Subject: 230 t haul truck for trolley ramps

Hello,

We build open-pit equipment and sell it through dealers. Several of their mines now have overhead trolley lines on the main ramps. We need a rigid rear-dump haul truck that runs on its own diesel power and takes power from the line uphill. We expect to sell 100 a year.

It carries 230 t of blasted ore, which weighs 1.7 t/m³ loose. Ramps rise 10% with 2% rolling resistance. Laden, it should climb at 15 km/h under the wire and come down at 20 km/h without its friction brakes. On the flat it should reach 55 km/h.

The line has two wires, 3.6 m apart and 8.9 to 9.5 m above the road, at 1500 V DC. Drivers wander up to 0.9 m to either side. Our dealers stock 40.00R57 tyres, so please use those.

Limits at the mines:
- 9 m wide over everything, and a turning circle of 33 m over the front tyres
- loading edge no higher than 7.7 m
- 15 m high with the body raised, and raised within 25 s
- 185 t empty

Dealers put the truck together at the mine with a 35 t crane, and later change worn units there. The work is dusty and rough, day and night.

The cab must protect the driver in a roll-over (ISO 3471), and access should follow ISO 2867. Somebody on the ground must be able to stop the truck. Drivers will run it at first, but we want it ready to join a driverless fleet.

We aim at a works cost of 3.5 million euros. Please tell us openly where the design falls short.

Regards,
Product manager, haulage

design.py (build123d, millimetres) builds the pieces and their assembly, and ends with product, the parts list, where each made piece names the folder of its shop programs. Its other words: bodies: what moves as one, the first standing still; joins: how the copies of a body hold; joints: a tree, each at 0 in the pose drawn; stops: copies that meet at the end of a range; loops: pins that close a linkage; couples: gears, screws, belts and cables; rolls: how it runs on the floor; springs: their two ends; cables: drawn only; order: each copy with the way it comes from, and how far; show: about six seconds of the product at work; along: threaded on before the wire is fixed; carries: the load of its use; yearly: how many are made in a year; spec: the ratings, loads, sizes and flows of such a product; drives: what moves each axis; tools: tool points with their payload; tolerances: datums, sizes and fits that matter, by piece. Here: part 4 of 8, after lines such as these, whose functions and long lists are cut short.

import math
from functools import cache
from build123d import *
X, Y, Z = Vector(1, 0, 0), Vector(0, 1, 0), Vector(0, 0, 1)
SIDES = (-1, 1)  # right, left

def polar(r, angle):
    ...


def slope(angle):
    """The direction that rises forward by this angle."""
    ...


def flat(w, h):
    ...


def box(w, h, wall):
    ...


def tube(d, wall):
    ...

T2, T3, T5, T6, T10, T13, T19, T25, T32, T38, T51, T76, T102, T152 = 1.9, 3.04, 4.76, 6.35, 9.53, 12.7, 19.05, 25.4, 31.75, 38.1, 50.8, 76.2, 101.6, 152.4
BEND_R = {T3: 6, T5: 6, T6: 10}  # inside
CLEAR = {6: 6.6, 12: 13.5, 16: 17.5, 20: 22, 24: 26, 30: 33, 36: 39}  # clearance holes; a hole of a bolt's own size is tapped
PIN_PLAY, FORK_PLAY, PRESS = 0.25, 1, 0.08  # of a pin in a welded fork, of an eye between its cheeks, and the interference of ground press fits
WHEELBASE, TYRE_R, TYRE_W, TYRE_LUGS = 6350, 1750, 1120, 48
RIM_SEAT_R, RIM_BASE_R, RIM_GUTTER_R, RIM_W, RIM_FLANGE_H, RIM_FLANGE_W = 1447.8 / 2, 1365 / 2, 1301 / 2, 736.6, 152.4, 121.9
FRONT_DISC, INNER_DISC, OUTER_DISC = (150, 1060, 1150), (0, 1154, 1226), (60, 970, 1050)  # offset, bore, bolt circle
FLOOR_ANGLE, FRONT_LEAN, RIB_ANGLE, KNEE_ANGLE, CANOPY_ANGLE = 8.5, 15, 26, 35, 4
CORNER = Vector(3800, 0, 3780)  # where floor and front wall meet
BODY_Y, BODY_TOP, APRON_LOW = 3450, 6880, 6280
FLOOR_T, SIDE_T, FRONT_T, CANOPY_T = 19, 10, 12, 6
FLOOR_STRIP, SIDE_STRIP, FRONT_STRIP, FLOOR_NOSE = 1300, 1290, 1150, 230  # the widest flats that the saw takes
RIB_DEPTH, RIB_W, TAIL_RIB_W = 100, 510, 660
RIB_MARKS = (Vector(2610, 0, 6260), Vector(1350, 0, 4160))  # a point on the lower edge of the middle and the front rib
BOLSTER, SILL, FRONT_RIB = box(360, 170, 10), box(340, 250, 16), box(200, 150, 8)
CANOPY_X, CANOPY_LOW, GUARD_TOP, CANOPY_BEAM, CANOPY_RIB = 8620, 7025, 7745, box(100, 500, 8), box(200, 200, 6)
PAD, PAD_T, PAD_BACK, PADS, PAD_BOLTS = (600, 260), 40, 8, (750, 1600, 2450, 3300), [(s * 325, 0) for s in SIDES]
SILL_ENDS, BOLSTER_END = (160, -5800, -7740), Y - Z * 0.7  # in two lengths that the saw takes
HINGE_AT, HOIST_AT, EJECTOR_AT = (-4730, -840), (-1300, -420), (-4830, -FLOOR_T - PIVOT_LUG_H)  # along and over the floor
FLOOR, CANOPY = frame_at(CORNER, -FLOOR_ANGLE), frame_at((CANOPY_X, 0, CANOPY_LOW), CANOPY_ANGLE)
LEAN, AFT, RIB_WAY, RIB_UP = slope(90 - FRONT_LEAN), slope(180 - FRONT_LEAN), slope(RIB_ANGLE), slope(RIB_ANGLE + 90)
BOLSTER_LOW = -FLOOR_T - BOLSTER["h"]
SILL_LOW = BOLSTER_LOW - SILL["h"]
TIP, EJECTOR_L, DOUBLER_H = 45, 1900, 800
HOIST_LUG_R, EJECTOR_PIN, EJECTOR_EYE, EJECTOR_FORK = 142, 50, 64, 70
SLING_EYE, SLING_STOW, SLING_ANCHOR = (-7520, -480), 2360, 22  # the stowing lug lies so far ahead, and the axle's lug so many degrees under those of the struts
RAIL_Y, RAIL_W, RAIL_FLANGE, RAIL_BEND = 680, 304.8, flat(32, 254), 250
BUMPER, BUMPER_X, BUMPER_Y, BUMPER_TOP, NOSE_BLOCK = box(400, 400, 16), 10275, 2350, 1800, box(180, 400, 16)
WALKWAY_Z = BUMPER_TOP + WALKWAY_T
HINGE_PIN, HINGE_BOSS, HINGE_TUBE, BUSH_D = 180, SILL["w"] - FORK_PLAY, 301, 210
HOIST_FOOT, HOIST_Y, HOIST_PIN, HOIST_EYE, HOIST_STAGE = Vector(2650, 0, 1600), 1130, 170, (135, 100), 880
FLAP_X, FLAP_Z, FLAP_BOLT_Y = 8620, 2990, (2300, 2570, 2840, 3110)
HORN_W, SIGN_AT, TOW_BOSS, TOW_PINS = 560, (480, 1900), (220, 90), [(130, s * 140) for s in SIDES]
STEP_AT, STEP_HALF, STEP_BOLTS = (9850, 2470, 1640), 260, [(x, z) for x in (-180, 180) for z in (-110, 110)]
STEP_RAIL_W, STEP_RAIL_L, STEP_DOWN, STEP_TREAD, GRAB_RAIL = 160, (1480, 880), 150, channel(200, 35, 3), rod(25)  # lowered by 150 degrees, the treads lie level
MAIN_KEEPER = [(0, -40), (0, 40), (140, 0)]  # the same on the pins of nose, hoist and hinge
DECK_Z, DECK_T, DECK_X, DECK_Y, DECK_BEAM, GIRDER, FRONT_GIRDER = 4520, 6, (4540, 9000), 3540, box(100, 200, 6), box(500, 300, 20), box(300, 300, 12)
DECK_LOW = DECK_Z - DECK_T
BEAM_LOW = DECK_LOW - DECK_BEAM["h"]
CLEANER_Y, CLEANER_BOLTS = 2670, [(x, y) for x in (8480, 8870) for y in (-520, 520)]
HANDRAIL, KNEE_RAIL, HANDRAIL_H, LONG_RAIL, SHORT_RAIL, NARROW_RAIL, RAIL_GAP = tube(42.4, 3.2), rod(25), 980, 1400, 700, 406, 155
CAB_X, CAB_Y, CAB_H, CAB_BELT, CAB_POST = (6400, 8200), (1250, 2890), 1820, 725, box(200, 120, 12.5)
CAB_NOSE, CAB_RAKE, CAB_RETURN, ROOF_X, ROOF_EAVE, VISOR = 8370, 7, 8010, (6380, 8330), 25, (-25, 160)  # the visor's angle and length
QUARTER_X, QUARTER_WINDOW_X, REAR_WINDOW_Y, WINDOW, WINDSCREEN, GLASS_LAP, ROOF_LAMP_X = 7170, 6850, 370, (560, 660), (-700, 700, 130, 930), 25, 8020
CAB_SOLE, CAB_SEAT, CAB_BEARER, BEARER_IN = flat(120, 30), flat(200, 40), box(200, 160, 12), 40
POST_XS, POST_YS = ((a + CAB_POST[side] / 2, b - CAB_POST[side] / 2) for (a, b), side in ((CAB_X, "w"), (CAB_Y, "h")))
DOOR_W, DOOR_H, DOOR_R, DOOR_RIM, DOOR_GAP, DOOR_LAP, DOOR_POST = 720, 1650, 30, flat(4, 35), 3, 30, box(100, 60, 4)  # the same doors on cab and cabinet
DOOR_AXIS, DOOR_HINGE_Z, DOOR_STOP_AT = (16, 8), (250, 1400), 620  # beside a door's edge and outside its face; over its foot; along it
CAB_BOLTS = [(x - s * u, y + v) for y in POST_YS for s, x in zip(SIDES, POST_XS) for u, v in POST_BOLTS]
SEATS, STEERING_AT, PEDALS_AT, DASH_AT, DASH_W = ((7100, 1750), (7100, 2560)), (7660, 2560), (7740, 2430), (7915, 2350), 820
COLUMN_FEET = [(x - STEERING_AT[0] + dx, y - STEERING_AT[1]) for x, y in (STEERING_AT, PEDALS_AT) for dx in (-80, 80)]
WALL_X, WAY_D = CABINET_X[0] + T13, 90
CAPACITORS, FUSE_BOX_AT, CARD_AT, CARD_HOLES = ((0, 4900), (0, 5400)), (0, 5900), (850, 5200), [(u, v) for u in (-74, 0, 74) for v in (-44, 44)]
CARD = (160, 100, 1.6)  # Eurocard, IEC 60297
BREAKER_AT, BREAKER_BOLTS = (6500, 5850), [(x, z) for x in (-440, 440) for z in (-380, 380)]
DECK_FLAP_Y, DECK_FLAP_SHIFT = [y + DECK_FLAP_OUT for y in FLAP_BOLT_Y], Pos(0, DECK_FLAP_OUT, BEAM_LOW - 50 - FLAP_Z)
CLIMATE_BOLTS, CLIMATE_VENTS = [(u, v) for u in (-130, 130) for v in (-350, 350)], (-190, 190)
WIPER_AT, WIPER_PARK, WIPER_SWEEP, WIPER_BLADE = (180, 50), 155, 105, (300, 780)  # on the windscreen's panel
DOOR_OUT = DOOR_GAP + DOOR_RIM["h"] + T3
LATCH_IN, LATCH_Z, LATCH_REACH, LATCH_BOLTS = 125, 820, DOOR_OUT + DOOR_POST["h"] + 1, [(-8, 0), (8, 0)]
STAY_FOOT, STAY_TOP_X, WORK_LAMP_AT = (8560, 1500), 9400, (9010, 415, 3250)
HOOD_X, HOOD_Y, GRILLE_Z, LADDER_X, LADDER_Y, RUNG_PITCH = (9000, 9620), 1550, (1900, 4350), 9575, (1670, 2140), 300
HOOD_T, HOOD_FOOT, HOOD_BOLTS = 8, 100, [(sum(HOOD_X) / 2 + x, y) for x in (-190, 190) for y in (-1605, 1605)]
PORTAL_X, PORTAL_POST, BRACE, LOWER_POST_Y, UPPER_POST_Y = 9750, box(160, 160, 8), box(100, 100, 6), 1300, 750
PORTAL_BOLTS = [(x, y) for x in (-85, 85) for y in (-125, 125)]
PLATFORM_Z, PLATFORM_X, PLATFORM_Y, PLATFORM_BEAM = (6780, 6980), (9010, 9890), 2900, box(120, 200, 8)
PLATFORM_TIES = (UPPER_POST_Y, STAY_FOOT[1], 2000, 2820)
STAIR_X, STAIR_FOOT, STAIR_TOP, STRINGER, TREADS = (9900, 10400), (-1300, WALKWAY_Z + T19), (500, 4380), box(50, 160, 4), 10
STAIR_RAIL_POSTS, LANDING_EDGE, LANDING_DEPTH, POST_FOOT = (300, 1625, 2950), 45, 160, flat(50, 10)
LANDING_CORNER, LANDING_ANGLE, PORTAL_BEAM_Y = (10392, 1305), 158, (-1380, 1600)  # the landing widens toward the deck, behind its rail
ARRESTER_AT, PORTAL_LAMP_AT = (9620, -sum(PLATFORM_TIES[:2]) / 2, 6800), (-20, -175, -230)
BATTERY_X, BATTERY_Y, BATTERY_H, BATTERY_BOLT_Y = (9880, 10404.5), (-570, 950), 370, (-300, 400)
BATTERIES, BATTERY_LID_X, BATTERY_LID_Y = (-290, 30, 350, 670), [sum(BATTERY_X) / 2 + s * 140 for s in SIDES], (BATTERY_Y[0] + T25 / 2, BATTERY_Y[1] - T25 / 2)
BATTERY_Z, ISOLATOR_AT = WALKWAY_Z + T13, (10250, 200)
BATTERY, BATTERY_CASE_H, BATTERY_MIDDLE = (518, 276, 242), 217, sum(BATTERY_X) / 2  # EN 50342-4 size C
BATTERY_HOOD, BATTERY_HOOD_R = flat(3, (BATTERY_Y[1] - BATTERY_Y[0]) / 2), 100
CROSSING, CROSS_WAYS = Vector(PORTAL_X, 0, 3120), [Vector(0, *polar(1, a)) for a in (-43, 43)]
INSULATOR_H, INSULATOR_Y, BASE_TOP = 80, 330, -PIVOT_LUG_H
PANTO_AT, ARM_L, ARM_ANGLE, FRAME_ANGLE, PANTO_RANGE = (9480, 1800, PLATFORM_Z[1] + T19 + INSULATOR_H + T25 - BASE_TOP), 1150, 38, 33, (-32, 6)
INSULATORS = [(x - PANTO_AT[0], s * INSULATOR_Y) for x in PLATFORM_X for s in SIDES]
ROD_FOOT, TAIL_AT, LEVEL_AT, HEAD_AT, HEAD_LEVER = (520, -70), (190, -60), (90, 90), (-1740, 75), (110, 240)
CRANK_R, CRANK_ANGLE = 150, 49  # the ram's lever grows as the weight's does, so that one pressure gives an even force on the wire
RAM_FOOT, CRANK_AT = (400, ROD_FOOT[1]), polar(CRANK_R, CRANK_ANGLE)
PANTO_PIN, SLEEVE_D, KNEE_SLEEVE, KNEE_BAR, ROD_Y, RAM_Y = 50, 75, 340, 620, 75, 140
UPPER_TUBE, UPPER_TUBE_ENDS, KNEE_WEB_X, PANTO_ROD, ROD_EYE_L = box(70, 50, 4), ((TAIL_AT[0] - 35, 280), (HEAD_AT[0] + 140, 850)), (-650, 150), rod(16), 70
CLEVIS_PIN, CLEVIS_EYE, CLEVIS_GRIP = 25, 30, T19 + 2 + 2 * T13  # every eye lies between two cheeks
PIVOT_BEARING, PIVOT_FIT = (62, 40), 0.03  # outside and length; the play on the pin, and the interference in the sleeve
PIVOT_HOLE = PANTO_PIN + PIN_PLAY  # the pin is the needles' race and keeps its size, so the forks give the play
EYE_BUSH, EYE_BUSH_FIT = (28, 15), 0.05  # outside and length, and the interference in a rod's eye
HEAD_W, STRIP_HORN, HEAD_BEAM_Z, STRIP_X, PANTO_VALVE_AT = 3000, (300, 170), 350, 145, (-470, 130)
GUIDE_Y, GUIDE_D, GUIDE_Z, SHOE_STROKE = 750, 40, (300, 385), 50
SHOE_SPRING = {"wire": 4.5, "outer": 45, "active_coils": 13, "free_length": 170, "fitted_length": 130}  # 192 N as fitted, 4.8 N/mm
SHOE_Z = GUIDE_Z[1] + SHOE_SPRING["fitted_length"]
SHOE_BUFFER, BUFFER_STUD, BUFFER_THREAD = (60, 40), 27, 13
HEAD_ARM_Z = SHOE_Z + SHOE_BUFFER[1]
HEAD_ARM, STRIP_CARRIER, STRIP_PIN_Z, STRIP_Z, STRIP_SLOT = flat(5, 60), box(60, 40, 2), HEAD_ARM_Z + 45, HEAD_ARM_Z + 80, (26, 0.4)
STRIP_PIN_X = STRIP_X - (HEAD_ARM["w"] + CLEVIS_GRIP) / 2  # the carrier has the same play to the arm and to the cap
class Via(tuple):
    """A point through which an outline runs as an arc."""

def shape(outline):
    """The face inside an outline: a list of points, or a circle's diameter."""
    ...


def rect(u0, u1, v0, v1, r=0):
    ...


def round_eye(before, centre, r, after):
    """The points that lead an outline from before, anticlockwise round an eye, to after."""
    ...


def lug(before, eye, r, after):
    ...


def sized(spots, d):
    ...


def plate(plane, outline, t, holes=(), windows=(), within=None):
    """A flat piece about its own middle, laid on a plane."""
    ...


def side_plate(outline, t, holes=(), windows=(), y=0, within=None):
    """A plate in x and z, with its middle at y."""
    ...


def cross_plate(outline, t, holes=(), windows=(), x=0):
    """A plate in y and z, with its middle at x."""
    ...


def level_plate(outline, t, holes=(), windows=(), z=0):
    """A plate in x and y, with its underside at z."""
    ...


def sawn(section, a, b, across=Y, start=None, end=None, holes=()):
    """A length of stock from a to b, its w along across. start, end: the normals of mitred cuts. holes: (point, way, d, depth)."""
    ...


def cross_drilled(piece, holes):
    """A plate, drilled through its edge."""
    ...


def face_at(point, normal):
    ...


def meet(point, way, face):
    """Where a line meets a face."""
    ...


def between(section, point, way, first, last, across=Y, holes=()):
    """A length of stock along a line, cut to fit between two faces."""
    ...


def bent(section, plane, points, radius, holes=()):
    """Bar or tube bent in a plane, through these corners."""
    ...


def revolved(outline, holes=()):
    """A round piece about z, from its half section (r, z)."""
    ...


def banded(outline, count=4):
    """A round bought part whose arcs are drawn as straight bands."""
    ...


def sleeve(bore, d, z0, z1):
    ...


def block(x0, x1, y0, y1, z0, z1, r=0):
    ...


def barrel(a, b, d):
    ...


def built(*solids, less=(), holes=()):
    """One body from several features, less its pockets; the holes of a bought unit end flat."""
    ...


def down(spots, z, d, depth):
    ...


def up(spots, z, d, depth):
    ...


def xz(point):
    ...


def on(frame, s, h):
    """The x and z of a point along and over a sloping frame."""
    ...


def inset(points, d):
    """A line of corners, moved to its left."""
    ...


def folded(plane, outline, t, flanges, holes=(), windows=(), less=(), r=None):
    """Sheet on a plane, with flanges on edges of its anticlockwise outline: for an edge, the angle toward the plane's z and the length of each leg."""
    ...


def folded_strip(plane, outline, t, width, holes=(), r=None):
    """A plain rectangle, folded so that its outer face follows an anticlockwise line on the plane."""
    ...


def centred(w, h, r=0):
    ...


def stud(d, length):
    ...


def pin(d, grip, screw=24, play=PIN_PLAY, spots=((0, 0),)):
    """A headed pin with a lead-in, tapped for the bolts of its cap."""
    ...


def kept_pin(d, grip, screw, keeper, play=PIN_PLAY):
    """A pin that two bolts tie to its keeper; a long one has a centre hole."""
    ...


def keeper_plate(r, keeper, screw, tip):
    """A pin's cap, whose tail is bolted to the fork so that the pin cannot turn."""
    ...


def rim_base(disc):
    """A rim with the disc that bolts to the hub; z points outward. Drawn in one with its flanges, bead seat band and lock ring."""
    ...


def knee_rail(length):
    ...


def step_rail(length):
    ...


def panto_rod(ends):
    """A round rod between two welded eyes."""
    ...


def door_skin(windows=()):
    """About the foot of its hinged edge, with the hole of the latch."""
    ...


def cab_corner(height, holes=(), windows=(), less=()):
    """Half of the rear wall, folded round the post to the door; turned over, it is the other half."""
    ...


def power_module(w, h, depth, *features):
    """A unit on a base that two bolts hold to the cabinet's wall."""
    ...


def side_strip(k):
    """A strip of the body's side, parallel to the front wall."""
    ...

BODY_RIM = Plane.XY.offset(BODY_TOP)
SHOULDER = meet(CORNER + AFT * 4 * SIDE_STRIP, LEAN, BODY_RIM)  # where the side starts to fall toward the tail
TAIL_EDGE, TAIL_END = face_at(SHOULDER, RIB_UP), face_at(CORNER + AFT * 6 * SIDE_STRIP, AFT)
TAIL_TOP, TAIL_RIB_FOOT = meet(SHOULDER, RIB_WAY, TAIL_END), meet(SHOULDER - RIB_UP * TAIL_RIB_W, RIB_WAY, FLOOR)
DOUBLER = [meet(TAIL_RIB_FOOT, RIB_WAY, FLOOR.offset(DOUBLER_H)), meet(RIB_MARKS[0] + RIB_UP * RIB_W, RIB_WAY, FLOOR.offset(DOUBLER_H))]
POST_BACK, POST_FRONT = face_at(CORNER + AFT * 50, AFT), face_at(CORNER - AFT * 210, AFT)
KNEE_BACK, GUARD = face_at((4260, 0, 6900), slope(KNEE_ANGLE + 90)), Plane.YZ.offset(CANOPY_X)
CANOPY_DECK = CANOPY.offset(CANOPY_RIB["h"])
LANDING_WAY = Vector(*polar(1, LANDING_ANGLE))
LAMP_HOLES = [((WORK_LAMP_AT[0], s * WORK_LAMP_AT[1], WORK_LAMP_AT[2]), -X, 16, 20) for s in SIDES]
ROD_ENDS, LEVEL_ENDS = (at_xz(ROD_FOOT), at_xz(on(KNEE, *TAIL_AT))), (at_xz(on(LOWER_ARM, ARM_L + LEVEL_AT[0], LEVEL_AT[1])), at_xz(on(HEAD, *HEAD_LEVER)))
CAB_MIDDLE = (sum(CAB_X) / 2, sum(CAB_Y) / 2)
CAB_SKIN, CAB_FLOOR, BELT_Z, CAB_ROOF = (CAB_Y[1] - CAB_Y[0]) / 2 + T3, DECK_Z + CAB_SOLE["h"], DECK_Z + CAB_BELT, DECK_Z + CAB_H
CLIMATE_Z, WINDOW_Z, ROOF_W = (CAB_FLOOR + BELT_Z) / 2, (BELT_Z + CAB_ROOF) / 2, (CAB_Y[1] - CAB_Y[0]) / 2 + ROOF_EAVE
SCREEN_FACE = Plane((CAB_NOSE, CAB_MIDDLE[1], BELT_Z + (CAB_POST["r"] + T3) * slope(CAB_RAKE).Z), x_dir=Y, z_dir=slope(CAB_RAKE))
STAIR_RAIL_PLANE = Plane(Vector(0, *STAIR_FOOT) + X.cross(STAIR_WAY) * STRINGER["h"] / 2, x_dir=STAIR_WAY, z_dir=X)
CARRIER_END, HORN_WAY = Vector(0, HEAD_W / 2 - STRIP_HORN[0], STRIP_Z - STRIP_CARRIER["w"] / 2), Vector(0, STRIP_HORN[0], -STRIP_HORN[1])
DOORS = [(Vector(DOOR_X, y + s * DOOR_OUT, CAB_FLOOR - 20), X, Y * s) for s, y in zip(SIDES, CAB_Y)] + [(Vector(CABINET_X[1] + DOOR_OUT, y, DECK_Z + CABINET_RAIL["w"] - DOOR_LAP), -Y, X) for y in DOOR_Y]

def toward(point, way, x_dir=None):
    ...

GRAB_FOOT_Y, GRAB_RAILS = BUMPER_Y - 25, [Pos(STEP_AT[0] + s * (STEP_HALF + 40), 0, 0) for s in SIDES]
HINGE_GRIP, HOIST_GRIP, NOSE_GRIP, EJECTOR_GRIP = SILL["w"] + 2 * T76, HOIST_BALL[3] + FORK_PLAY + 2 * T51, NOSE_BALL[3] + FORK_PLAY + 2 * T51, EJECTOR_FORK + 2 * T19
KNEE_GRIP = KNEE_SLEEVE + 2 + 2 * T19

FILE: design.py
def make_fuse_box():
    return power_module(360, 330, 160)


def make_card_standoff():
    return built(stud(4, 8), extrude(RegularPolygon(3.5, 6, major_radius=False), 15), holes=down([(0, 0)], 15, 4, 10))


def make_interface_card():
    # a Eurocard
    return level_plate(rect(-CARD[0] / 2, CARD[0] / 2, -CARD[1] / 2, CARD[1] / 2), CARD[2], sized(CARD_HOLES, 4.3))


def make_card_screw():
    return built(stud(4, 8), barrel((0, 0, 0), (0, 0, 4), 7), less=[Pos(0, 0, 1.8) * extrude(RegularPolygon(1.5, 6, major_radius=False), 3)])


def make_cabinet_door():
    return door_skin()


def make_line_breaker():
    return built(block(-560, 560, -470, 470, 0, 12, 15), block(-490, 490, -500, 540, 12, 270, 20), block(-450, 450, -460, 500, 270, 280, 20), holes=up(BREAKER_BOLTS, 0, 12, 30))


# Cab
def make_seat():
    return built(block(-150, 150, -150, 150, 0, 330, 20), block(-250, 250, -260, 260, 330, 460, 60), Pos(-220, 0, 440) * Rot(0, -10, 0) * block(-60, 60, -250, 250, 0, 720, 45), holes=up([(x, 0) for x in (-80, 80)], 0, 16, 35))


def make_steering_column():
    # stands on the hydrostatic steering unit; beside it are the brake treadle on its valve, and the accelerator
    tilt, pedals = Pos(30, 0, 20) * Rot(0, -20, 0), Pos(Vector(*PEDALS_AT) - Vector(*STEERING_AT))
    wheel = [tilt * banded(rect(175, 205, 785, 815, 10), 2), tilt * block(-20, 20, -185, 185, 792, 808)]
    treadles = [pedals * Pos(-90, y, 70) * Rot(0, -40, 0) * block(0, 230, -45, 45, 0, 15, 20) for y in (20, -100)]
    return built(block(-120, 120, -75, 75, 0, 190, 15), tilt * barrel((0, 0, 0), (0, 0, 820), 80), *wheel, pedals * block(-110, 110, -150, 95, 0, 90, 15), *treadles, holes=up(COLUMN_FEET, 0, 16, 35))


def make_dash():
    return built(extrude(Plane.XZ.offset(-DASH_W / 2).location * shape([(-60, 0), (80, 0), (80, 900), (-20, 900), (-200, 720), (-60, 600)]), DASH_W, dir=-Y), barrel((-110, -250, 810), (-150, -250, 850), 50), holes=up([(0, y) for y in (-250, 250)], 0, 16, 35))


def make_cab_sole():
    holes = down([(x, y - POST_YS[0]) for x, y in CAB_BOLTS[:8]], CAB_FLOOR, CLEAR[24], CAB_SOLE["h"])
    return sawn(CAB_SOLE, *[(x, 0, DECK_Z + CAB_SOLE["h"] / 2) for x in (CAB_X[0] - 100, CAB_X[1] + 100)], holes=holes)


def make_cab_post():
    # posts, headers and sills make the roll-over frame
    return sawn(CAB_POST, (0, 0, CAB_FLOOR), (0, 0, CAB_ROOF), X)


def make_cab_header():
    # two more are the sills of the rear and the front wall
    return sawn(CAB_POST, *[(x - CAB_MIDDLE[0] - s * CAB_POST["w"], 0, 0) for s, x in zip(SIDES, CAB_X)], Z)


def make_door_post():
    # also in the cabinet
    return sawn(DOOR_POST, (0, 0, 0), (0, 0, DOOR_H - 2 * DOOR_LAP), X)


def make_cab_cowl():
    right, left = (CAB_MIDDLE[1] + s * CAB_SKIN for s in SIDES)
    return folded_strip(Plane.XY.offset(DECK_Z + CAB_BELT / 2), [(CAB_RETURN, right), (CAB_NOSE, right), (CAB_NOSE, left), (CAB_RETURN, left)], 3, CAB_BELT, r=CAB_POST["r"])


def make_cab_lower_panel():
    # the climate unit draws through the window of one and blows through that of the other
    return cab_corner(BELT_Z - CAB_FLOOR, [(v, u, CLEAR[12]) for u, v in CLIMATE_BOLTS if v < 0], [rect(CLIMATE_VENTS[0] - 90, CLIMATE_VENTS[0] + 90, -140, 140, 20)])


def make_cab_window_panel():
    # leans back from the cowl to the roof; its cheeks stand on the cowl and lie on the posts
    face, height = Plane(SCREEN_FACE.origin, x_dir=-Y, z_dir=-SCREEN_FACE.z_dir), (CAB_ROOF - SCREEN_FACE.origin.Z) / SCREEN_FACE.y_dir.Z
    trims = [block(CAB_X[0], x, 0, DECK_Y, DECK_Z, z) for x, z in ((CAB_RETURN, CAB_ROOF), (CAB_NOSE, BELT_Z))]
    return folded(face, rect(-CAB_SKIN, CAB_SKIN, 0, height), T3, {k: [(90, 380)] for k in (1, 3)}, windows=[rect(*WINDSCREEN, 60)], less=trims, r=CAB_POST["r"])


def make_cab_quarter_panel():
    # with a side and a rear window
    w, h = WINDOW
    side = Pos(QUARTER_WINDOW_X, -CAB_SKIN, 0) * side_plate(centred(w, h, 60), 4 * T3)
    return cab_corner(CAB_ROOF - BELT_Z, windows=[rect(-REAR_WINDOW_Y - w / 2, -REAR_WINDOW_Y + w / 2, -h / 2, h / 2, 60)], less=[side])


def make_cab_roof():
    # half of it, with the visor
    return folded(Plane.XY.offset(CAB_ROOF), rect(*ROOF_X, -ROOF_W / 2, ROOF_W / 2), T5, {1: [VISOR]}, [(ROOF_LAMP_X, 0, 6)])


def make_door_hinge_pin():
    # the pin is fast in both knuckles of the foot, whose back stops the leaf at 90 degrees
    foot = built(block(-15, 7, -22, DOOR_AXIS[1] + DOOR_OUT, -50, 50), sleeve(0, 24, -50, 50), less=[sleeve(0, 24.4, -25.1, 25.1), block(-4, 15, -25, 13, -25.1, 25.1)])
    return built(foot, sleeve(0, 14, -50, 50))


def make_door_hinge_socket():
    return built(sleeve(0, 24, -25, 25), block(0, 65, -4, DOOR_AXIS[1], -25, 25), less=[sleeve(0, 14.1, -25, 25)])


def make_door_frame():
    # the rim behind the skin of each door; its ends meet at the foot
    edge, w = DOOR_RIM["w"] / 2, DOOR_W / 2
    return bent(DOOR_RIM, Plane.XY, inset([(w + 0.5, 0), (DOOR_W, 0), (DOOR_W, DOOR_H), (0, DOOR_H), (0, 0), (w - 0.5, 0)], edge), DOOR_R - edge)


def make_cab_door():
    # the driver sees the mirror through its window
    (w, h), middle = WINDOW, WINDOW_Z - DOORS[0][0].Z
    return door_skin([rect((DOOR_W - w) / 2, (DOOR_W + w) / 2, middle - h / 2, middle + h / 2, 60)])


def make_door_seal():
    # the edge of the shut door squeezes it by a third; drawn with its free section
    return level_plate(centred(DOOR_W + 16, DOOR_H + 16, 10), 1.5 * DOOR_GAP, windows=[centred(DOOR_W - 24, DOOR_H - 24, DOOR_R - 12)], z=-DOOR_OUT)


def make_latch_housing():
    return built(sleeve(30.2, 56, 0, 40), less=[sleeve(0, 42, 14.9, 25.1)])


def make_latch_handle():
    # its lock keeps the cabinet shut to all but the electrician
    return built(sleeve(0, 30, -LATCH_REACH, 70), sleeve(0, 40, 15, 25), block(-150, 15, -12, 12, 56, 70, 10), less=[block(-1, 1, -4, 4, 45, 70)], holes=up(LATCH_BOLTS, -LATCH_REACH, 6, 15))


def make_latch_tongue():
    # turns behind the door post; its tail is the inside handle
    return level_plate(rect(-120, 130, -25, 25, 20), T10, sized(LATCH_BOLTS, CLEAR[6]), z=-LATCH_REACH - T10)


def make_cab_glass():
    return level_plate(rect(*[edge + s * GLASS_LAP for edge, s in zip(WINDSCREEN, 2 * SIDES)], 80), 6)


def make_door_glass():
    # also in the side and rear windows
    return level_plate(centred(*[size + 2 * GLASS_LAP for size in WINDOW], 80), 6)


def make_climate_unit():
    # filters fresh air from the louvres in its top and bottom and holds the cab under pressure against dust; heats, cools and demists
    vents = [block(-130, 130, v + u - 12, v + u + 12, 0, 30) for v in CLIMATE_VENTS for u in range(-60, 61, 40)]
    louvres = [block(x, x + 20, v, v + 40, 30, 190) for x in (-240, 220) for v in range(-380, 380, 120)]
    return built(block(-240, 240, -450, 450, 0, 220), less=vents + louvres, holes=up(CLIMATE_BOLTS, 0, 12, 30))


def make_wiper_motor():
    return built(stud(16, 18), block(-45, 45, -45, 45, 0, 60, 15), barrel((0, -170, 30), (0, 0, 30), 56), barrel((0, 0, 60), (0, 0, 90), 16), barrel((0, 0, 86), (0, 0, 90), 24))


def make_wiper_arm():
    # its blade lies on the windscreen
    middle, glass = sum(WIPER_BLADE) / 2, 6 - T19
    return built(sleeve(16.1, 40, 60.1, 85.9), block(15, middle + 10, -8, 8, 66, 74), block(middle - 10, middle + 10, -5, 5, 0, 66), block(*WIPER_BLADE, -6, 6, glass, 5))


# Fittings of the deck
def make_grommet():
    return revolved([(42.5, 4), (WAY_D / 2 + 7, 4), (WAY_D / 2 + 7, 0), (WAY_D / 2, 0), (WAY_D / 2, -12), (42.5, -12)])


def make_door_stop():
    return revolved(rect(0, 30, 0, 80), up([(0, 0)], 0, 16, 35))


def make_air_cleaner():
    top, face = BEAM_LOW - T19, 8880
    housing = extrude(Plane.XZ.offset(-470).location * shape([(8440, top - 15), (8540, 3060), (face, 3060), (face, top - 15)]), 940, dir=-Y)
    drums = [toward((face, y, 3800), X) * banded([(0, 0), (250, 0), (250, 150, 20), (200, 160), (190, 150), (45, 150), (45, 185), (0, 185)], 2) for y in (-265, 265)]
    cups = [Pos(8765, y, 3060) * revolved([(0, 0), (0, -190), (35, -190), (35, -130), (105, -60), (105, 0)]) for y in (-265, 265)]
    bowls = [toward((8520, y, 3800), -X) * banded([(0, 0), (145, 0), (145, 260, 80), (0, 260)], 3) for y in (-315, 315)]
    board = block(face, WORK_LAMP_AT[0], -520, 520, 3160, 3470)
    inlet = barrel((8380, 0, 3850), (8560, 0, 3850), 260)
    return built(housing, block(8430, 8920, -555, 555, top - 15, top), block(face - 20, face, -555, 555, 3060, top - 100), *drums, *bowls, *cups, board, inlet, holes=down(CLEANER_BOLTS, top, CLEAR[16], 15) + LAMP_HOLES)


def make_mud_flap():
    return cross_plate([(2200, FLAP_Z + 50), (2200, 1450, 60), (3100, 1380, 60), (3200, 1900), (3200, FLAP_Z + 50)], 10, [(y, FLAP_Z, CLEAR[16]) for y in FLAP_BOLT_Y])


def make_flap_strip():
    return cross_plate(rect(2200, 3200, FLAP_Z - 40, FLAP_Z + 40), T6, [(y, FLAP_Z, CLEAR[16]) for y in FLAP_BOLT_Y])


def make_deck_flap():
    return cross_plate(rect(2500, DECK_Y - 40, 3580, BEAM_LOW - 5, 20), 10, [(y, BEAM_LOW - 50, CLEAR[16]) for y in DECK_FLAP_Y])


def make_mirror_right():
    head = (barrel((0, 0, 100), (0, 0, 420), 60), block(-130, 130, -220, 220, 80, 340, 40), toward((-60, 0, 740), X, Y) * block(-300, 300, -350, 350, 0, 170, 90))
    return built(stud(24, 24), barrel((0, 0, 0), (0, 0, 240), 70), *[Pos(0, -230, 0) * solid for solid in head])


def make_mirror_left():
    return built(stud(24, 24), barrel((0, 0, 0), (0, 0, 500), 50), toward((-40, 0, 720), X, Y) * block(-120, 120, -280, 280, 0, 90, 50))


def make_fire_extinguisher():
    return built(stud(16, 18), banded([(0, 0), (100, 0), (100, 60), (92, 60), (92, 450, 70), (18, 450), (18, 510), (0, 510)]), block(-14, 14, -30, 110, 500, 520, 5))


def make_radio_mast():
    return built(stud(16, 18), revolved([(0, 0), (30, 0), (30, 120), (18, 140), (18, 1100), (28, 1110), (28, 1450, 10), (0, 1450)]))


def make_marker_lamp():
    return built(stud(6, 8), banded([(0, 0), (50, 0), (50, 30, 20), (0, 30)]))


def make_tail_lamp():
    # tail and stop, retard, turn and reversing lamp
    return built(stud(16, 24), block(-115, 115, -100, 100, 0, 75, 20), *[barrel((x, y, 75), (x, y, 90), 85) for x in (-55, 55) for y in (-48, 48)])


def make_sounder():
    # two warn when the truck reverses, and one is the horn
    return built(stud(16, 16), revolved([(0, 0), (45, 0), (45, 40), (65, 90), (65, 100), (58, 100), (20, 50), (0, 50)]))


# Hood, ladders and bumper fittings
def make_hood_side():
    # its foot is bent outward
    y, z = HOOD_Y - HOOD_T / 2, WALKWAY_Z + HOOD_T / 2
    holes = down([(x - sum(HOOD_X) / 2, v) for x, v in HOOD_BOLTS if v > 0], WALKWAY_Z + HOOD_T, CLEAR[16], HOOD_T)
    return bent(flat(HOOD_T, HOOD_X[1] - HOOD_X[0]), Plane.YZ, [(y, DECK_LOW), (y, z), (HOOD_Y + HOOD_FOOT, z)], 20, holes)


def make_hood_top():
    return sawn(flat(HOOD_X[1] - HOOD_X[0], DECK_T), *[(sum(HOOD_X) / 2, s * HOOD_Y, DECK_Z - DECK_T / 2) for s in SIDES], X)


def make_grille_rail():
    return sawn(box(60, 200, 4), *[(HOOD_X[1] - 30, s * (HOOD_Y - HOOD_T), 0) for s in SIDES], X)


def make_grille_mullion():
    return sawn(box(60, 60, 4), *[(HOOD_X[1] - 30, 0, z) for z in (WALKWAY_Z + 220, DECK_LOW - 200)], X)


def make_grille():
    return cross_plate(rect(-HOOD_Y / 3, HOOD_Y / 3, *GRILLE_Z), T3, windows=[rect(u + 15, u + 455, z, z + 50) for u in (-470, 0) for z in range(2060, 4250, 100)], x=HOOD_X[1] + T3 / 2)


def make_ladder_landing():
    return level_plate(rect(HOOD_X[0], 9540, -310, 310), T6, z=DECK_Z - T6)


def make_ladder_rail():
    return sawn(flat(70, 20), (LADDER_X, 0, WALKWAY_Z), (LADDER_X, 0, DECK_Z), X)


def make_ladder_rung():
    # also the knee rail of a narrow handrail, the posts of the stair's rails, and the pole on the left step
    return knee_rail(NARROW_RAIL)


def make_headlamp():
    # also the work lamps on the air cleaners and the portal
    return built(stud(16, 16), banded([(0, 0), (85, 0), (85, 45), (75, 45), Via((40, 58)), (0, 62)]))


def make_stop_button():
    return built(stud(16, 18), revolved([(0, 0), (30, 0), (30, 30), (12, 30), (12, 40), (20, 40), (20, 52, 6), (0, 52)]))


def make_radar():
    return built(stud(16, 16), block(-90, 90, -90, 90, 0, 110, 20))


def make_stop_sign():
    return cross_plate(560, T3, [(dy, 1720 - SIGN_AT[1], CLEAR[12]) for dy in (-90, 90)], x=T3 / 2)


def make_battery_tray():
    return level_plate(rect(BATTERY_X[0] - 70, BATTERY_X[1], *BATTERY_Y), T13, [(BATTERY_X[0] - 35, y, CLEAR[16]) for y in BATTERY_BOLT_Y], z=WALKWAY_Z)


def make_battery_box_end():
    left, right, r = BATTERY_X[0] + BATTERY_HOOD["w"] + 1, BATTERY_X[1] - BATTERY_HOOD["w"] - 1, BATTERY_HOOD_R
    wall = side_plate([(left, 0), (right, 0), (right, BATTERY_H, r), (left, BATTERY_H, r)], T25, [(BATTERY_X[0] + 100, 270, 60), (*ISOLATOR_AT, 16)])
    return cross_drilled(wall, down([(x, 0) for x in BATTERY_LID_X], BATTERY_H, 12, 32))


def make_battery():
    length, width, height = BATTERY
    return built(block(-length / 2, length / 2, -width / 2, width / 2, 0, BATTERY_CASE_H, 10), *[barrel((x, 0, BATTERY_CASE_H), (x, 0, height), 20) for x in (-160, 160)])


def make_battery_bar():
    # under the lid, whose bolts draw it down on the batteries; a tooth stands on either side of each
    half, tip, ends = BATTERY[1] / 2 + 0.25, BATTERY_CASE_H - 40, (BATTERIES[0] - 180, BATTERIES[-1] + 180)
    notches = [corner for y in BATTERIES for corner in ((y - half - 4, tip), (y - half, tip + 10), (y - half, BATTERY_CASE_H), (y + half, BATTERY_CASE_H), (y + half, tip + 10), (y + half + 4, tip))]
    return cross_plate([(ends[0], tip), *notches, (ends[1], tip), (ends[1], BATTERY_H), (ends[0], BATTERY_H)], T13)


def make_battery_box_lid():
    # half of the rounded hood, whose walls hold the batteries fore and aft; in a width that the bender takes
    t = BATTERY_HOOD["w"]
    corners = [(s * ((BATTERY_X[1] - BATTERY_X[0]) / 2 - t / 2), z) for s in SIDES for z in (2, BATTERY_H + t / 2)[::-s]]
    return bent(BATTERY_HOOD, Plane.XZ.offset(-BATTERY_HOOD["h"] / 2), corners, BATTERY_HOOD_R, down([(x - BATTERY_MIDDLE, BATTERY_HOOD["h"] - T25 / 2) for x in BATTERY_LID_X], BATTERY_H + t, CLEAR[12], t))


def make_battery_isolator():
    return built(stud(16, 20), block(-70, 70, -70, 70, 0, 70, 12), block(-45, 45, -8, 8, 70, 95, 6))


def make_step_actuator():
    foot = BUMPER_Y + T19 - STEP_AT[1]
    return built(barrel((1 - STEP_HALF, 0, 0), (STEP_HALF - 1, 0, 0), 160), block(-220, 220, foot, foot + 18, -135, 135), block(-150, 150, foot, 0, -60, 60), less=[barrel((-STEP_HALF, 0, 0), (STEP_HALF, 0, 0), 100.2)], holes=[((x, foot, z), Y, CLEAR[16], 18) for x, z in STEP_BOLTS])


def make_step_shaft():
    return built(barrel((-STEP_HALF, 0, 0), (STEP_HALF, 0, 0), 100), holes=[((s * STEP_HALF, 0, z), X * -s, 12, 30) for s in SIDES for z in (-30, 30)])


def make_step_rail_long():
    return step_rail(STEP_RAIL_L[0])


def make_step_rail_short():
    return step_rail(STEP_RAIL_L[1])


def make_step_tread():
    return sawn(STEP_TREAD, *[(s * STEP_HALF, 0, -STEP_TREAD["h"] / 2) for s in SIDES], Y)


def make_step_grab_rail():
    # on the right step, and over it when it is lowered
    return bent(GRAB_RAIL, Plane.YZ, [(-STEP_RAIL_W / 2, 330), (-170, 330), (-290, 600), (-170, 1350), (-STEP_RAIL_W / 2, 1350)], 40)


def make_bumper_grab_rail():
    # on either side of the left step, from the bumper's end to the walkway
    return bent(GRAB_RAIL, Plane.YZ, [(BUMPER_Y + T19, 1570), (2750, 1570), (2560, 2230), (GRAB_FOOT_Y, 2230), (GRAB_FOOT_Y, WALKWAY_Z + POST_FOOT["h"])], 40)


# Wheels
def make_front_rim_base():
    return rim_base(FRONT_DISC)


def make_inner_rim_base():
    return rim_base(INNER_DISC)


def make_outer_rim_base():
    return rim_base(OUTER_DISC)


def make_tyre():
    half, top, wall = RIM_W / 2, RIM_SEAT_R + RIM_FLANGE_H + 2, TYRE_W / 2
    section = [(1580, 420), (950, 420), (950, 270), (RIM_SEAT_R, 270), (RIM_SEAT_R, half), (top, half), (top, half + 128), (1100, wall), (1440, wall),
               (1640, wall - 35), (1705, wall - 72), (1728, wall - 130), (TYRE_R, 200)]
    with BuildPart() as tyre:
        add(revolved(section + [(r, -z) for r, z in section[::-1]]))
        groove = side_plate([(1530, wall + 20), (1640, wall - 95), (1680, 250), (1760, 180), (1800, wall + 20)], 62)
        add([Rot(0, 0, 360 * (k + s / 4) / TYRE_LUGS) * Rot(90 - 90 * s, 0, 0) * groove for k in range(TYRE_LUGS) for s in SIDES], mode=Mode.SUBTRACT)
    return tyre.part


# Dump body
def make_sill():
    return sawn(SILL, *[(s, 0, SILL_LOW + 125) for s in SILL_ENDS[:2]], holes=up([(u - s, v) for s in PADS for u, v in PAD_BOLTS], SILL_LOW, 16, 20))


def make_sill_tail():
    return sawn(SILL, *[(s, 0, SILL_LOW + 125) for s in SILL_ENDS[1:]])


def make_sill_cap():
    return cross_plate(rect(-165, 165, SILL_LOW + 5, BOLSTER_LOW - 5, 27), T10)


def make_bolster():
    return sawn(BOLSTER, (0, 0, BOLSTER_LOW + 85), (0, BODY_Y, BOLSTER_LOW + 85), X, end=BOLSTER_END)


def make_bolster_cap():
    return plate(Plane((0, BODY_Y, BOLSTER_LOW + 85), x_dir=X, z_dir=BOLSTER_END), rect(-176, 176, -99, 99, 18), T6)


def make_floor_plate():
    return sawn(flat(FLOOR_STRIP, FLOOR_T), (0, 0, -FLOOR_T / 2), (0, BODY_Y + RIB_DEPTH, -FLOOR_T / 2), X)


def make_floor_nose():
    return sawn(flat(FLOOR_NOSE, FLOOR_T), (0, 0, -FLOOR_T / 2), (0, BODY_Y + RIB_DEPTH, -FLOOR_T / 2), X)


def make_hinge_lug():
    s, top = HINGE_AT[0], BOLSTER_LOW - 40
    return side_plate(lug((s - 420, top), HINGE_AT, 230, (s + 480, top)), T76, [(*HINGE_AT, HINGE_PIN), (s, HINGE_AT[1] + MAIN_KEEPER[2][0], 24)])


def make_hoist_lug():
    (s, h), r = HOIST_AT, HOIST_LUG_R
    return side_plate([(s - r, BOLSTER_LOW), (s - r, h), Via((s, h - r)), (s + r, h), (s + r, BOLSTER_LOW)], T51, [(*HOIST_AT, HOIST_PIN), (s, h + MAIN_KEEPER[2][0], 24)])


def make_hoist_bracket():
    # one before and one behind the lugs lead the ram's force into the sill
    side, low = RAIL_Y + SILL["w"] / 2, HOIST_AT[1]
    return cross_plate([(side, BOLSTER_LOW), (side, low), (HOIST_Y + 160, low), (HOIST_Y + 420, BOLSTER_LOW - 30), (HOIST_Y + 420, BOLSTER_LOW)], T38)


def make_hoist_tie_plate():
    # carries the brackets' moment from sill to sill
    half = RAIL_Y - SILL["w"] / 2
    return cross_plate(rect(-half, half, HOIST_AT[1], BOLSTER_LOW), T38)


def make_sling_lug():
    # two more on the middle line carry the sling that ties the raised body to the axle
    return side_plate([(-7700, BOLSTER_LOW), (-7760, -640, 30), (-7260, -560, 30), (-7420, BOLSTER_LOW)], T38, [(*SLING_EYE, 80)])


def make_front_wall():
    return between(flat(FRONT_STRIP, FRONT_T), CORNER - AFT * FRONT_T / 2, LEAN, FLOOR, CANOPY_DECK)

def make_side_plate_front():
    return side_strip(0)


def make_side_plate_second():
    return side_strip(1)


def make_side_plate_third():
    return side_strip(2)


def make_side_plate_fourth():
    return side_strip(3)


def make_side_plate_fifth():
    return side_strip(4)


def make_side_plate_tail():
    return side_strip(5)


def make_front_post():
    return between(box(RIB_DEPTH, 260, 8), CORNER - AFT * 80, LEAN, FLOOR, CANOPY)


def make_front_side_rib():
    return between(box(RIB_DEPTH, RIB_W, 8), RIB_MARKS[1] + RIB_UP * RIB_W / 2, RIB_WAY, FLOOR, POST_BACK, holes=[((3690, -60, 5640), Y, 70, 120)])


def make_middle_side_rib():
    return between(box(RIB_DEPTH, RIB_W, 8), RIB_MARKS[0] + RIB_UP * RIB_W / 2, RIB_WAY, FLOOR, face_at(RIB_MARKS[0] + RIB_WAY * 70, RIB_WAY))


def make_tail_side_rib():
    return between(box(RIB_DEPTH, TAIL_RIB_W, 8), SHOULDER - RIB_UP * TAIL_RIB_W / 2, RIB_WAY, face_at(TAIL_TOP, Y.cross(TAIL_RIB_FOOT - TAIL_TOP)), face_at(SHOULDER, RIB_WAY))


def make_tail_corner():
    return side_plate([xz(meet(CORNER, FLOOR.x_dir, TAIL_END)), xz(TAIL_RIB_FOOT), xz(TAIL_TOP)], T10)


def make_side_doubler():
    return between(flat(SIDE_T, DOUBLER_H), FLOOR.offset(DOUBLER_H / 2).origin, FLOOR.x_dir, face_at(DOUBLER[0], RIB_UP), face_at(DOUBLER[1], RIB_UP))


def make_doubler_cap():
    return sawn(flat(RIB_DEPTH - 20, 8), *[meet(p, RIB_WAY, FLOOR.offset(DOUBLER_H + 4)) for p in DOUBLER], start=RIB_UP, end=RIB_UP)


def make_front_rib():
    return between(FRONT_RIB, CORNER - AFT * (FRONT_T + FRONT_RIB["h"] / 2), LEAN, FLOOR, CANOPY_DECK)


def make_front_belt():
    return sawn(FRONT_RIB, *[CORNER - AFT * (FRONT_T + FRONT_RIB["h"] / 2) + LEAN * 1900 + Y * s * 610 for s in SIDES], LEAN)


def make_canopy_beam():
    return between(CANOPY_BEAM, CANOPY.origin + CANOPY.z_dir * CANOPY_BEAM["h"] / 2, CANOPY.x_dir, KNEE_BACK, GUARD)


def make_top_rail():
    return between(box(RIB_DEPTH, 100, 10), (0, 0, BODY_TOP - 50), X, face_at(SHOULDER, RIB_WAY), KNEE_BACK)


def make_canopy_rib():
    return between(CANOPY_RIB, CANOPY.origin + CANOPY.z_dir * CANOPY_RIB["h"] / 2, CANOPY.x_dir, face_at(CORNER - AFT * (FRONT_T + FRONT_RIB["h"]), AFT), GUARD)


def make_canopy_plate():
    return between(flat(FRONT_STRIP, CANOPY_T), CANOPY_DECK.origin + CANOPY.z_dir * CANOPY_T / 2, CANOPY.x_dir, face_at(CORNER + AFT * 20, AFT), GUARD)


def make_knee_brace():
    return between(flat(RIB_DEPTH, 10), (4650, 0, 6145), slope(KNEE_ANGLE), POST_FRONT, CANOPY)


def make_knee_cover():
    return between(flat(RIB_DEPTH, 8), KNEE_BACK.origin + KNEE_BACK.z_dir * 4, slope(KNEE_ANGLE), BODY_RIM, face_at(meet(KNEE_BACK.origin, slope(KNEE_ANGLE), CANOPY.offset(CANOPY_BEAM["h"])), slope(KNEE_ANGLE)))


def make_top_rail_apron():
    return sawn(flat(12, 550), (-1270, 0, APRON_LOW + 275), (4200, 0, APRON_LOW + 275), start=slope(-60), holes=[((-600, -10, 6450), Y, 70, 20)])


def make_knee_plate():
    corner = meet(KNEE_BACK.origin, slope(KNEE_ANGLE), CANOPY.offset(CANOPY_BEAM["h"] - 20))
    return side_plate([(4200, APRON_LOW), (4380, APRON_LOW), (4340, 6130), (4645, 6130), on(CANOPY, -2990, 0), on(CANOPY, -2990, CANOPY_BEAM["h"] - 20), xz(corner), (4200, 6855)], T13)


def make_spill_guard():
    return sawn(flat(GUARD_TOP - CANOPY_LOW, 10), *[(0, y, (GUARD_TOP + CANOPY_LOW) / 2) for y in (0, BODY_Y + RIB_DEPTH)], Z)


def make_guard_lip():
    return sawn(flat(110, 10), *[(0, y, GUARD_TOP + 5) for y in (0, BODY_Y + RIB_DEPTH)], X)


def make_guard_riser():
    return side_plate([on(CANOPY, -380, CANOPY_BEAM["h"]), xz(meet(CANOPY.origin + CANOPY.z_dir * CANOPY_BEAM["h"], CANOPY.x_dir, GUARD)), (CANOPY_X, GUARD_TOP), (CANOPY_X - 80, GUARD_TOP)], T13)


def make_guard_gusset():
    return side_plate([on(CANOPY_DECK, -650, CANOPY_T), xz(meet(CANOPY_DECK.origin + CANOPY.z_dir * CANOPY_T, CANOPY.x_dir, GUARD)), (CANOPY_X, GUARD_TOP), (CANOPY_X - 80, GUARD_TOP)], T13)


def make_body_pad():
    length, width = (size / 2 for size in PAD)
    return built(block(-length - 50, length + 50, -width, width, 0, PAD_BACK, 15), block(-length, length, -width, width, PAD_BACK, PAD_T, 15), holes=down(PAD_BOLTS, PAD_BACK, CLEAR[16], PAD_BACK))


def make_rock_ejector():
    # reaches down between the dual tyres; its eye is loose on the pin, so that it swings every way
    eye_at = (0, (EJECTOR_PIN - PIN_PLAY - EJECTOR_EYE) / 2 + 0.05)
    return side_plate([(-40, -EJECTOR_L, 30), (40, -EJECTOR_L, 30), *lug((40, -200), eye_at, 65, (-40, -200))], T32, [(*eye_at, EJECTOR_EYE)])


def make_ejector_pin():
    return pin(EJECTOR_PIN, EJECTOR_GRIP, 12)


def make_hinge_pin():
    return kept_pin(HINGE_PIN, HINGE_GRIP, 24, MAIN_KEEPER)


def make_hinge_pin_cap():
    # also on the pins of nose and hoist; on the trunnions it clamps the bearing's ball, and its tail is spare
    return keeper_plate(HINGE_PIN / 2 + 15, MAIN_KEEPER, 24, 30)


def make_hoist_pin():
    return kept_pin(HOIST_PIN, HOIST_GRIP, 24, MAIN_KEEPER)


# Portal and stair
def make_portal_beam():
    return sawn(PORTAL_POST, *[(PORTAL_X, y, DECK_Z - 80) for y in PORTAL_BEAM_Y], X)


def make_portal_leg():
    return sawn(PORTAL_POST, (PORTAL_X, 0, WALKWAY_Z + T19), (PORTAL_X, 0, DECK_Z - 160), X)


def make_portal_foot():
    # under each leg and each stay
    return level_plate(rect(-110, 110, -170, 170, 15), T19, sized(PORTAL_BOLTS, CLEAR[16]))


def make_cross_brace_long():
    return between(BRACE, CROSSING, CROSS_WAYS[0], face_at((0, 80 - LOWER_POST_Y, 0), Y), face_at((0, LOWER_POST_Y - 80, 0), Y), X)


def make_cross_brace_short():
    return between(BRACE, CROSSING, CROSS_WAYS[1], face_at(CROSSING + X.cross(CROSS_WAYS[0]) * 50, X.cross(CROSS_WAYS[0])), face_at((0, LOWER_POST_Y - 80, 0), Y), X)


def make_portal_post():
    return sawn(PORTAL_POST, (PORTAL_X, 0, DECK_Z), (PORTAL_X, 0, PLATFORM_Z[0]), X)


def make_post_tie():
    return sawn(BRACE, *[(PORTAL_X, s * (UPPER_POST_Y - 80), 6620) for s in SIDES], X)


def make_post_diagonal():
    return sawn(BRACE, (PORTAL_X, 80 - UPPER_POST_Y, 6460), (PORTAL_X, UPPER_POST_Y - 80, 5300), X, Y, Y)


def make_platform_tie():
    return sawn(box(160, 200, 6), *[(x, 0, sum(PLATFORM_Z) / 2) for x in (PLATFORM_X[0] + 60, PLATFORM_X[1] - 60)])


def make_platform_beam():
    return sawn(PLATFORM_BEAM, *[(0, s * PLATFORM_Y, sum(PLATFORM_Z) / 2) for s in SIDES], X)


def make_insulator_pad():
    # also under the mast, the extinguisher and the wiper
    return level_plate(85, T19, [(0, 0, 16)])


def make_platform_end():
    return side_plate(rect(PLATFORM_X[0] - 60, PLATFORM_X[1] + 60, *PLATFORM_Z, 16), T6)


def make_side_knee():
    return sawn(BRACE, (PORTAL_X, -UPPER_POST_Y - 80, 5380), (PORTAL_X, -PLATFORM_TIES[2], PLATFORM_Z[0]), X, Y, Z)


def make_short_knee():
    # leaves headroom over the way from the landing to the deck
    return sawn(BRACE, (PORTAL_X, UPPER_POST_Y + 80, 6560), (PORTAL_X, PLATFORM_TIES[1] - 80, sum(PLATFORM_Z) / 2), X, Y, Y)


def make_rear_knee():
    return sawn(BRACE, (PORTAL_X - 80, 0, 5900), (9150, 0, PLATFORM_Z[0]), Y, X, Z)


def make_rear_stay():
    return sawn(BRACE, (STAY_FOOT[0] + 30, 0, DECK_Z + 2 * T19), (STAY_TOP_X, 0, PLATFORM_Z[0]), Y, Z, Z)


def make_arrester_box():
    # its top is welded between two ties of the platform
    half = (PLATFORM_TIES[1] - UPPER_POST_Y - PORTAL_POST["w"]) / 2
    return built(block(-190, 190, -half, half, 0, 12), block(-170, 170, -175, 175, -560, 0, 25), block(170, 178, -150, 150, -535, -40), holes=[(PORTAL_LAMP_AT, Y, 16, 20)])


def landing_outline(lap=0):
    edge = Vector(*LANDING_CORNER) - Z.cross(LANDING_WAY) * (LANDING_EDGE - T5)
    back, front = (tuple(meet(edge, LANDING_WAY, Plane.YZ.offset(x)))[:2] for x in (PORTAL_X + PORTAL_POST["w"] / 2 - lap, STAIR_X[1] + LANDING_EDGE - T5))
    return [(back[0], STAIR_TOP[0] + T5), (front[0], STAIR_TOP[0] + T5), front, back]


def make_landing_plate():
    # reaches over the round corner of the portal's beam
    first, *corners, last = landing_outline(4.5)
    return level_plate([first, *[(*corner, BEND_R[T5]) for corner in corners], last], T5, z=DECK_Z - T5)


def make_landing_edge():
    # runs round the plate's three free edges
    return folded_strip(Plane.XY.offset(DECK_Z - LANDING_DEPTH / 2), inset(landing_outline(), -T5), T5, LANDING_DEPTH)


def make_stringer():
    return sawn(STRINGER, (0, *STAIR_FOOT), (0, *STAIR_TOP), X, Z, Y)


def make_stair_tread():
    return sawn(box(190, 40, 3), (STAIR_X[0] + 25, 0, 0), (STAIR_X[1] - 25, 0, 0))


def make_stair_foot():
    return level_plate(rect(PORTAL_X + 110, STAIR_X[1] + 40, STAIR_FOOT[0] - 130, STAIR_FOOT[0] + 130), T19, z=WALKWAY_Z)


def make_stair_rail():
    # drilled for its three posts
    height, at = NARROW_RAIL + 22, STAIR_RAIL_PLANE.from_local_coords
    holes = [(at((u, height + 30)), -STAIR_RAIL_PLANE.y_dir, KNEE_RAIL["d"], 60) for u in STAIR_RAIL_POSTS]
    return sawn(HANDRAIL, at((STAIR_RAIL_POSTS[0] - 60, height)), at((STAIR_RAIL_POSTS[-1] + 60, height)), X, holes=holes)


# Pantographs
def make_insulator():
    return built(stud(16, 18), revolved([(0, 0), (45, 0), *[p for z in (8, 31, 54) for p in ((45, z + 3), (70, z + 3), (45, z + 18))], (45, INSULATOR_H), (0, INSULATOR_H)]), holes=down([(0, 0)], INSULATOR_H, 16, 35))


def make_pantograph_base():
    return level_plate([(-540, -390, 30), (470, -390, 30), (600, -80, 30), (600, 80, 30), (470, 390, 30), (-540, 390, 30)], T25, [*sized(INSULATORS, CLEAR[16]), (*PANTO_VALVE_AT, 16)], [rect(x0, x1, -270, 40, 30) for x0, x1 in ((-420, -120), (120, 380))], BASE_TOP - T25)


def make_pivot_lug():
    # also under the body's floor, for the rock ejectors
    return side_plate(lug((100, BASE_TOP), (0, 0), 50, (-100, BASE_TOP)), T19, [(0, 0, PIVOT_HOLE)])


def make_rod_lug():
    # also at the foot of the ram
    return side_plate(lug((55, BASE_TOP), (0, ROD_FOOT[1]), CLEVIS_EYE, (-55, BASE_TOP)), T13, [(0, ROD_FOOT[1], CLEVIS_PIN)])


def make_lower_arm():
    return sawn(box(100, 100, 4), (-55, 0, 0), (ARM_L + 55, 0, 0), holes=[((x, -50, 0), Y, SLEEVE_D, 100) for x in (0, ARM_L)])


def make_knee_sleeve():
    # at knee, head and base; each end is honed for a bearing
    seats = [((0, s * KNEE_SLEEVE / 2, 0), Y * -s, PIVOT_BEARING[0] - PIVOT_FIT, PIVOT_BEARING[1]) for s in SIDES]
    return sawn(tube(SLEEVE_D, 12), (0, -KNEE_SLEEVE / 2, 0), (0, KNEE_SLEEVE / 2, 0), X, holes=seats)


def make_pivot_bearing():
    # its seal ring faces outward
    return sleeve(PANTO_PIN, PIVOT_BEARING[0], -PIVOT_BEARING[1], 0)


def make_crank():
    return side_plate([*lug(polar(60, CRANK_ANGLE - 85), CRANK_AT, CLEVIS_EYE, polar(60, CRANK_ANGLE + 85)), Via(polar(60, CRANK_ANGLE + 180))], T13, [(0, 0, SLEEVE_D), (*CRANK_AT, CLEVIS_PIN)])


def make_levelling_lug():
    at = (ARM_L + LEVEL_AT[0], LEVEL_AT[1])
    return side_plate(lug((ARM_L + 50, 50), at, CLEVIS_EYE, (ARM_L - 70, 50)), T13, [(*at, CLEVIS_PIN)])


def make_knee_bar():
    # one more stands as a post on the platform beside each pantograph
    return sawn(box(70, 70, 5), (0, -KNEE_BAR / 2, 0), (0, KNEE_BAR / 2, 0), X)


def make_knee_cheek():
    return side_plate(lug((TAIL_AT[0] - 35, HEAD_AT[1] + 15), (0, 0), 45, (TAIL_AT[0] - 35, HEAD_AT[1] - 30)), T19, [(0, 0, PIVOT_HOLE)])


def make_tail_lug():
    return side_plate(lug((TAIL_AT[0] - 30, HEAD_AT[1] - 35), TAIL_AT, CLEVIS_EYE, (TAIL_AT[0] + 30, HEAD_AT[1] - 35)), T13, [(*TAIL_AT, CLEVIS_PIN)])


def make_upper_tube():
    return sawn(UPPER_TUBE, *[(x, y, 0) for x, y in UPPER_TUBE_ENDS], Z, X, X)


def make_knee_web():
    # lies on both tubes; the levelling rod rises through its slot
    root, tip = (Vector(*end) for end in UPPER_TUBE_ENDS)
    way = (tip - root).normalized()
    rear, front = (meet(root - Z.cross(way) * (UPPER_TUBE["h"] / 2 - UPPER_TUBE["r"]), way, Plane.YZ.offset(x)) for x in KNEE_WEB_X)
    outline = [(rear.X, -rear.Y), (front.X, -front.Y), (front.X, front.Y), (rear.X, rear.Y)]
    return level_plate(outline, T2, windows=[rect(-350, 115, -95, 95, 25)], z=HEAD_AT[1] + UPPER_TUBE["w"] / 2)


def make_top_bar():
    return sawn(box(60, 80, 3), *[(HEAD_AT[0] + 110, s * 900, HEAD_AT[1]) for s in SIDES], X)


def make_head_lug():
    return side_plate(lug((HEAD_AT[0] + 80, HEAD_AT[1] + 25), HEAD_AT, 42, (HEAD_AT[0] + 80, HEAD_AT[1] - 25)), T19, [(*HEAD_AT, PIVOT_HOLE)])


def make_head_post():
    waist, top = (50, 150), (50, HEAD_BEAM_Z - 30)
    return side_plate([*lug((-50, top[1]), (0, 0), 55, waist), *round_eye(waist, HEAD_LEVER, CLEVIS_EYE, top), top], T13, [(0, 0, SLEEVE_D), (*HEAD_LEVER, CLEVIS_PIN)])


def make_head_beam():
    return sawn(box(60, 60, 3), *[(0, s * 800, HEAD_BEAM_Z) for s in SIDES], X, holes=down([(0, s * GUIDE_Y) for s in SIDES], HEAD_BEAM_Z + 30, GUIDE_D, 60))


def make_shoe_guide():
    # its flange is the spring's lower seat
    low, high = GUIDE_Z
    return revolved([(10.03, low), (GUIDE_D / 2, low), (GUIDE_D / 2, high - 5), (27, high - 5), (27, high), (10.03, high)])


def make_shoe_plunger():
    # its head stops the shoe's rise, and its shoulder the fall
    low, shoulder = GUIDE_Z[0], GUIDE_Z[1] + SHOE_STROKE
    return revolved([(0, low - 8), (16, low - 8), (16, low), (10, low), (10, shoulder), (16, shoulder), (16, SHOE_Z), (0, SHOE_Z)], down([(0, 0)], SHOE_Z, 12, 30))


def make_shoe_spring():
    return sleeve(SHOE_SPRING["outer"] - 2 * SHOE_SPRING["wire"], SHOE_SPRING["outer"], 0, SHOE_SPRING["fitted_length"])


def make_shoe_buffer():
    # the head's arm pitches on it, so that both strips lie on the wire; its lower plate is the spring's upper seat
    d, h = SHOE_BUFFER
    return built(stud(12, BUFFER_STUD), sleeve(0, d, 0, h), holes=down([(0, 0)], h, 12, BUFFER_THREAD))


def make_head_arm():
    # each plunger has its own, on whose pins the strips rock: the wire cannot cock a plunger
    t = HEAD_ARM["w"]
    corners = [(s * (STRIP_PIN_X + t / 2), z) for s in SIDES for z in (STRIP_PIN_Z + 26, HEAD_ARM_Z + t / 2)[::-s]]
    return bent(HEAD_ARM, Plane.XZ, corners, 12, down([(0, 0)], HEAD_ARM_Z + t, CLEAR[12], t) + [((s * (STRIP_PIN_X + t), 0, STRIP_PIN_Z), X * -s, CLEVIS_PIN, t) for s in SIDES])


def make_strip_carrier():
    # the second hole is wider, and lets it tilt between the two plungers
    width, mitre = STRIP_CARRIER["h"], Y + HORN_WAY.normalized()
    holes = [((width / 2, y, STRIP_PIN_Z), -X, d, width) for y, d in ((-GUIDE_Y, CLEVIS_PIN), (GUIDE_Y + STRIP_SLOT[1], STRIP_SLOT[0]))]
    return sawn(STRIP_CARRIER, (0, -CARRIER_END.Y, CARRIER_END.Z), CARRIER_END, Z, Vector(0, mitre.Y, -mitre.Z), mitre, holes)


def make_strip_horn():
    # leads the wire up to the strip
    return sawn(STRIP_CARRIER, CARRIER_END, CARRIER_END + HORN_WAY, X.cross(HORN_WAY), Y + HORN_WAY.normalized())


def make_carbon_strip():
    # its ends slope like the horns, so that the wire rides up on it
    half, h = 1100, 25
    top = half - h * STRIP_HORN[0] / STRIP_HORN[1]
    return cross_plate([(-half, 0), (half, 0), (top, h), (-top, h)], 50)


def make_knee_pin():
    return pin(PANTO_PIN, KNEE_GRIP, 12, PIVOT_FIT)


def make_pantograph_pin_cap():
    # also on the clevis pins and the pins of the ejectors
    return level_plate(PANTO_PIN + 10, T10, [(0, 0, CLEAR[12])])


def make_coupling_rod():
    return panto_rod(ROD_ENDS)


def make_levelling_rod():
    return panto_rod(LEVEL_ENDS)


def make_rod_eye():
    return level_plate(lug((ROD_EYE_L, 12), (0, 0), CLEVIS_EYE, (ROD_EYE_L, -12)), T19, [(0, 0, EYE_BUSH[0])], z=-T19 / 2)


def make_eye_bush():
    return sleeve(CLEVIS_PIN, EYE_BUSH[0] + EYE_BUSH_FIT, -EYE_BUSH[1] / 2, EYE_BUSH[1] / 2)
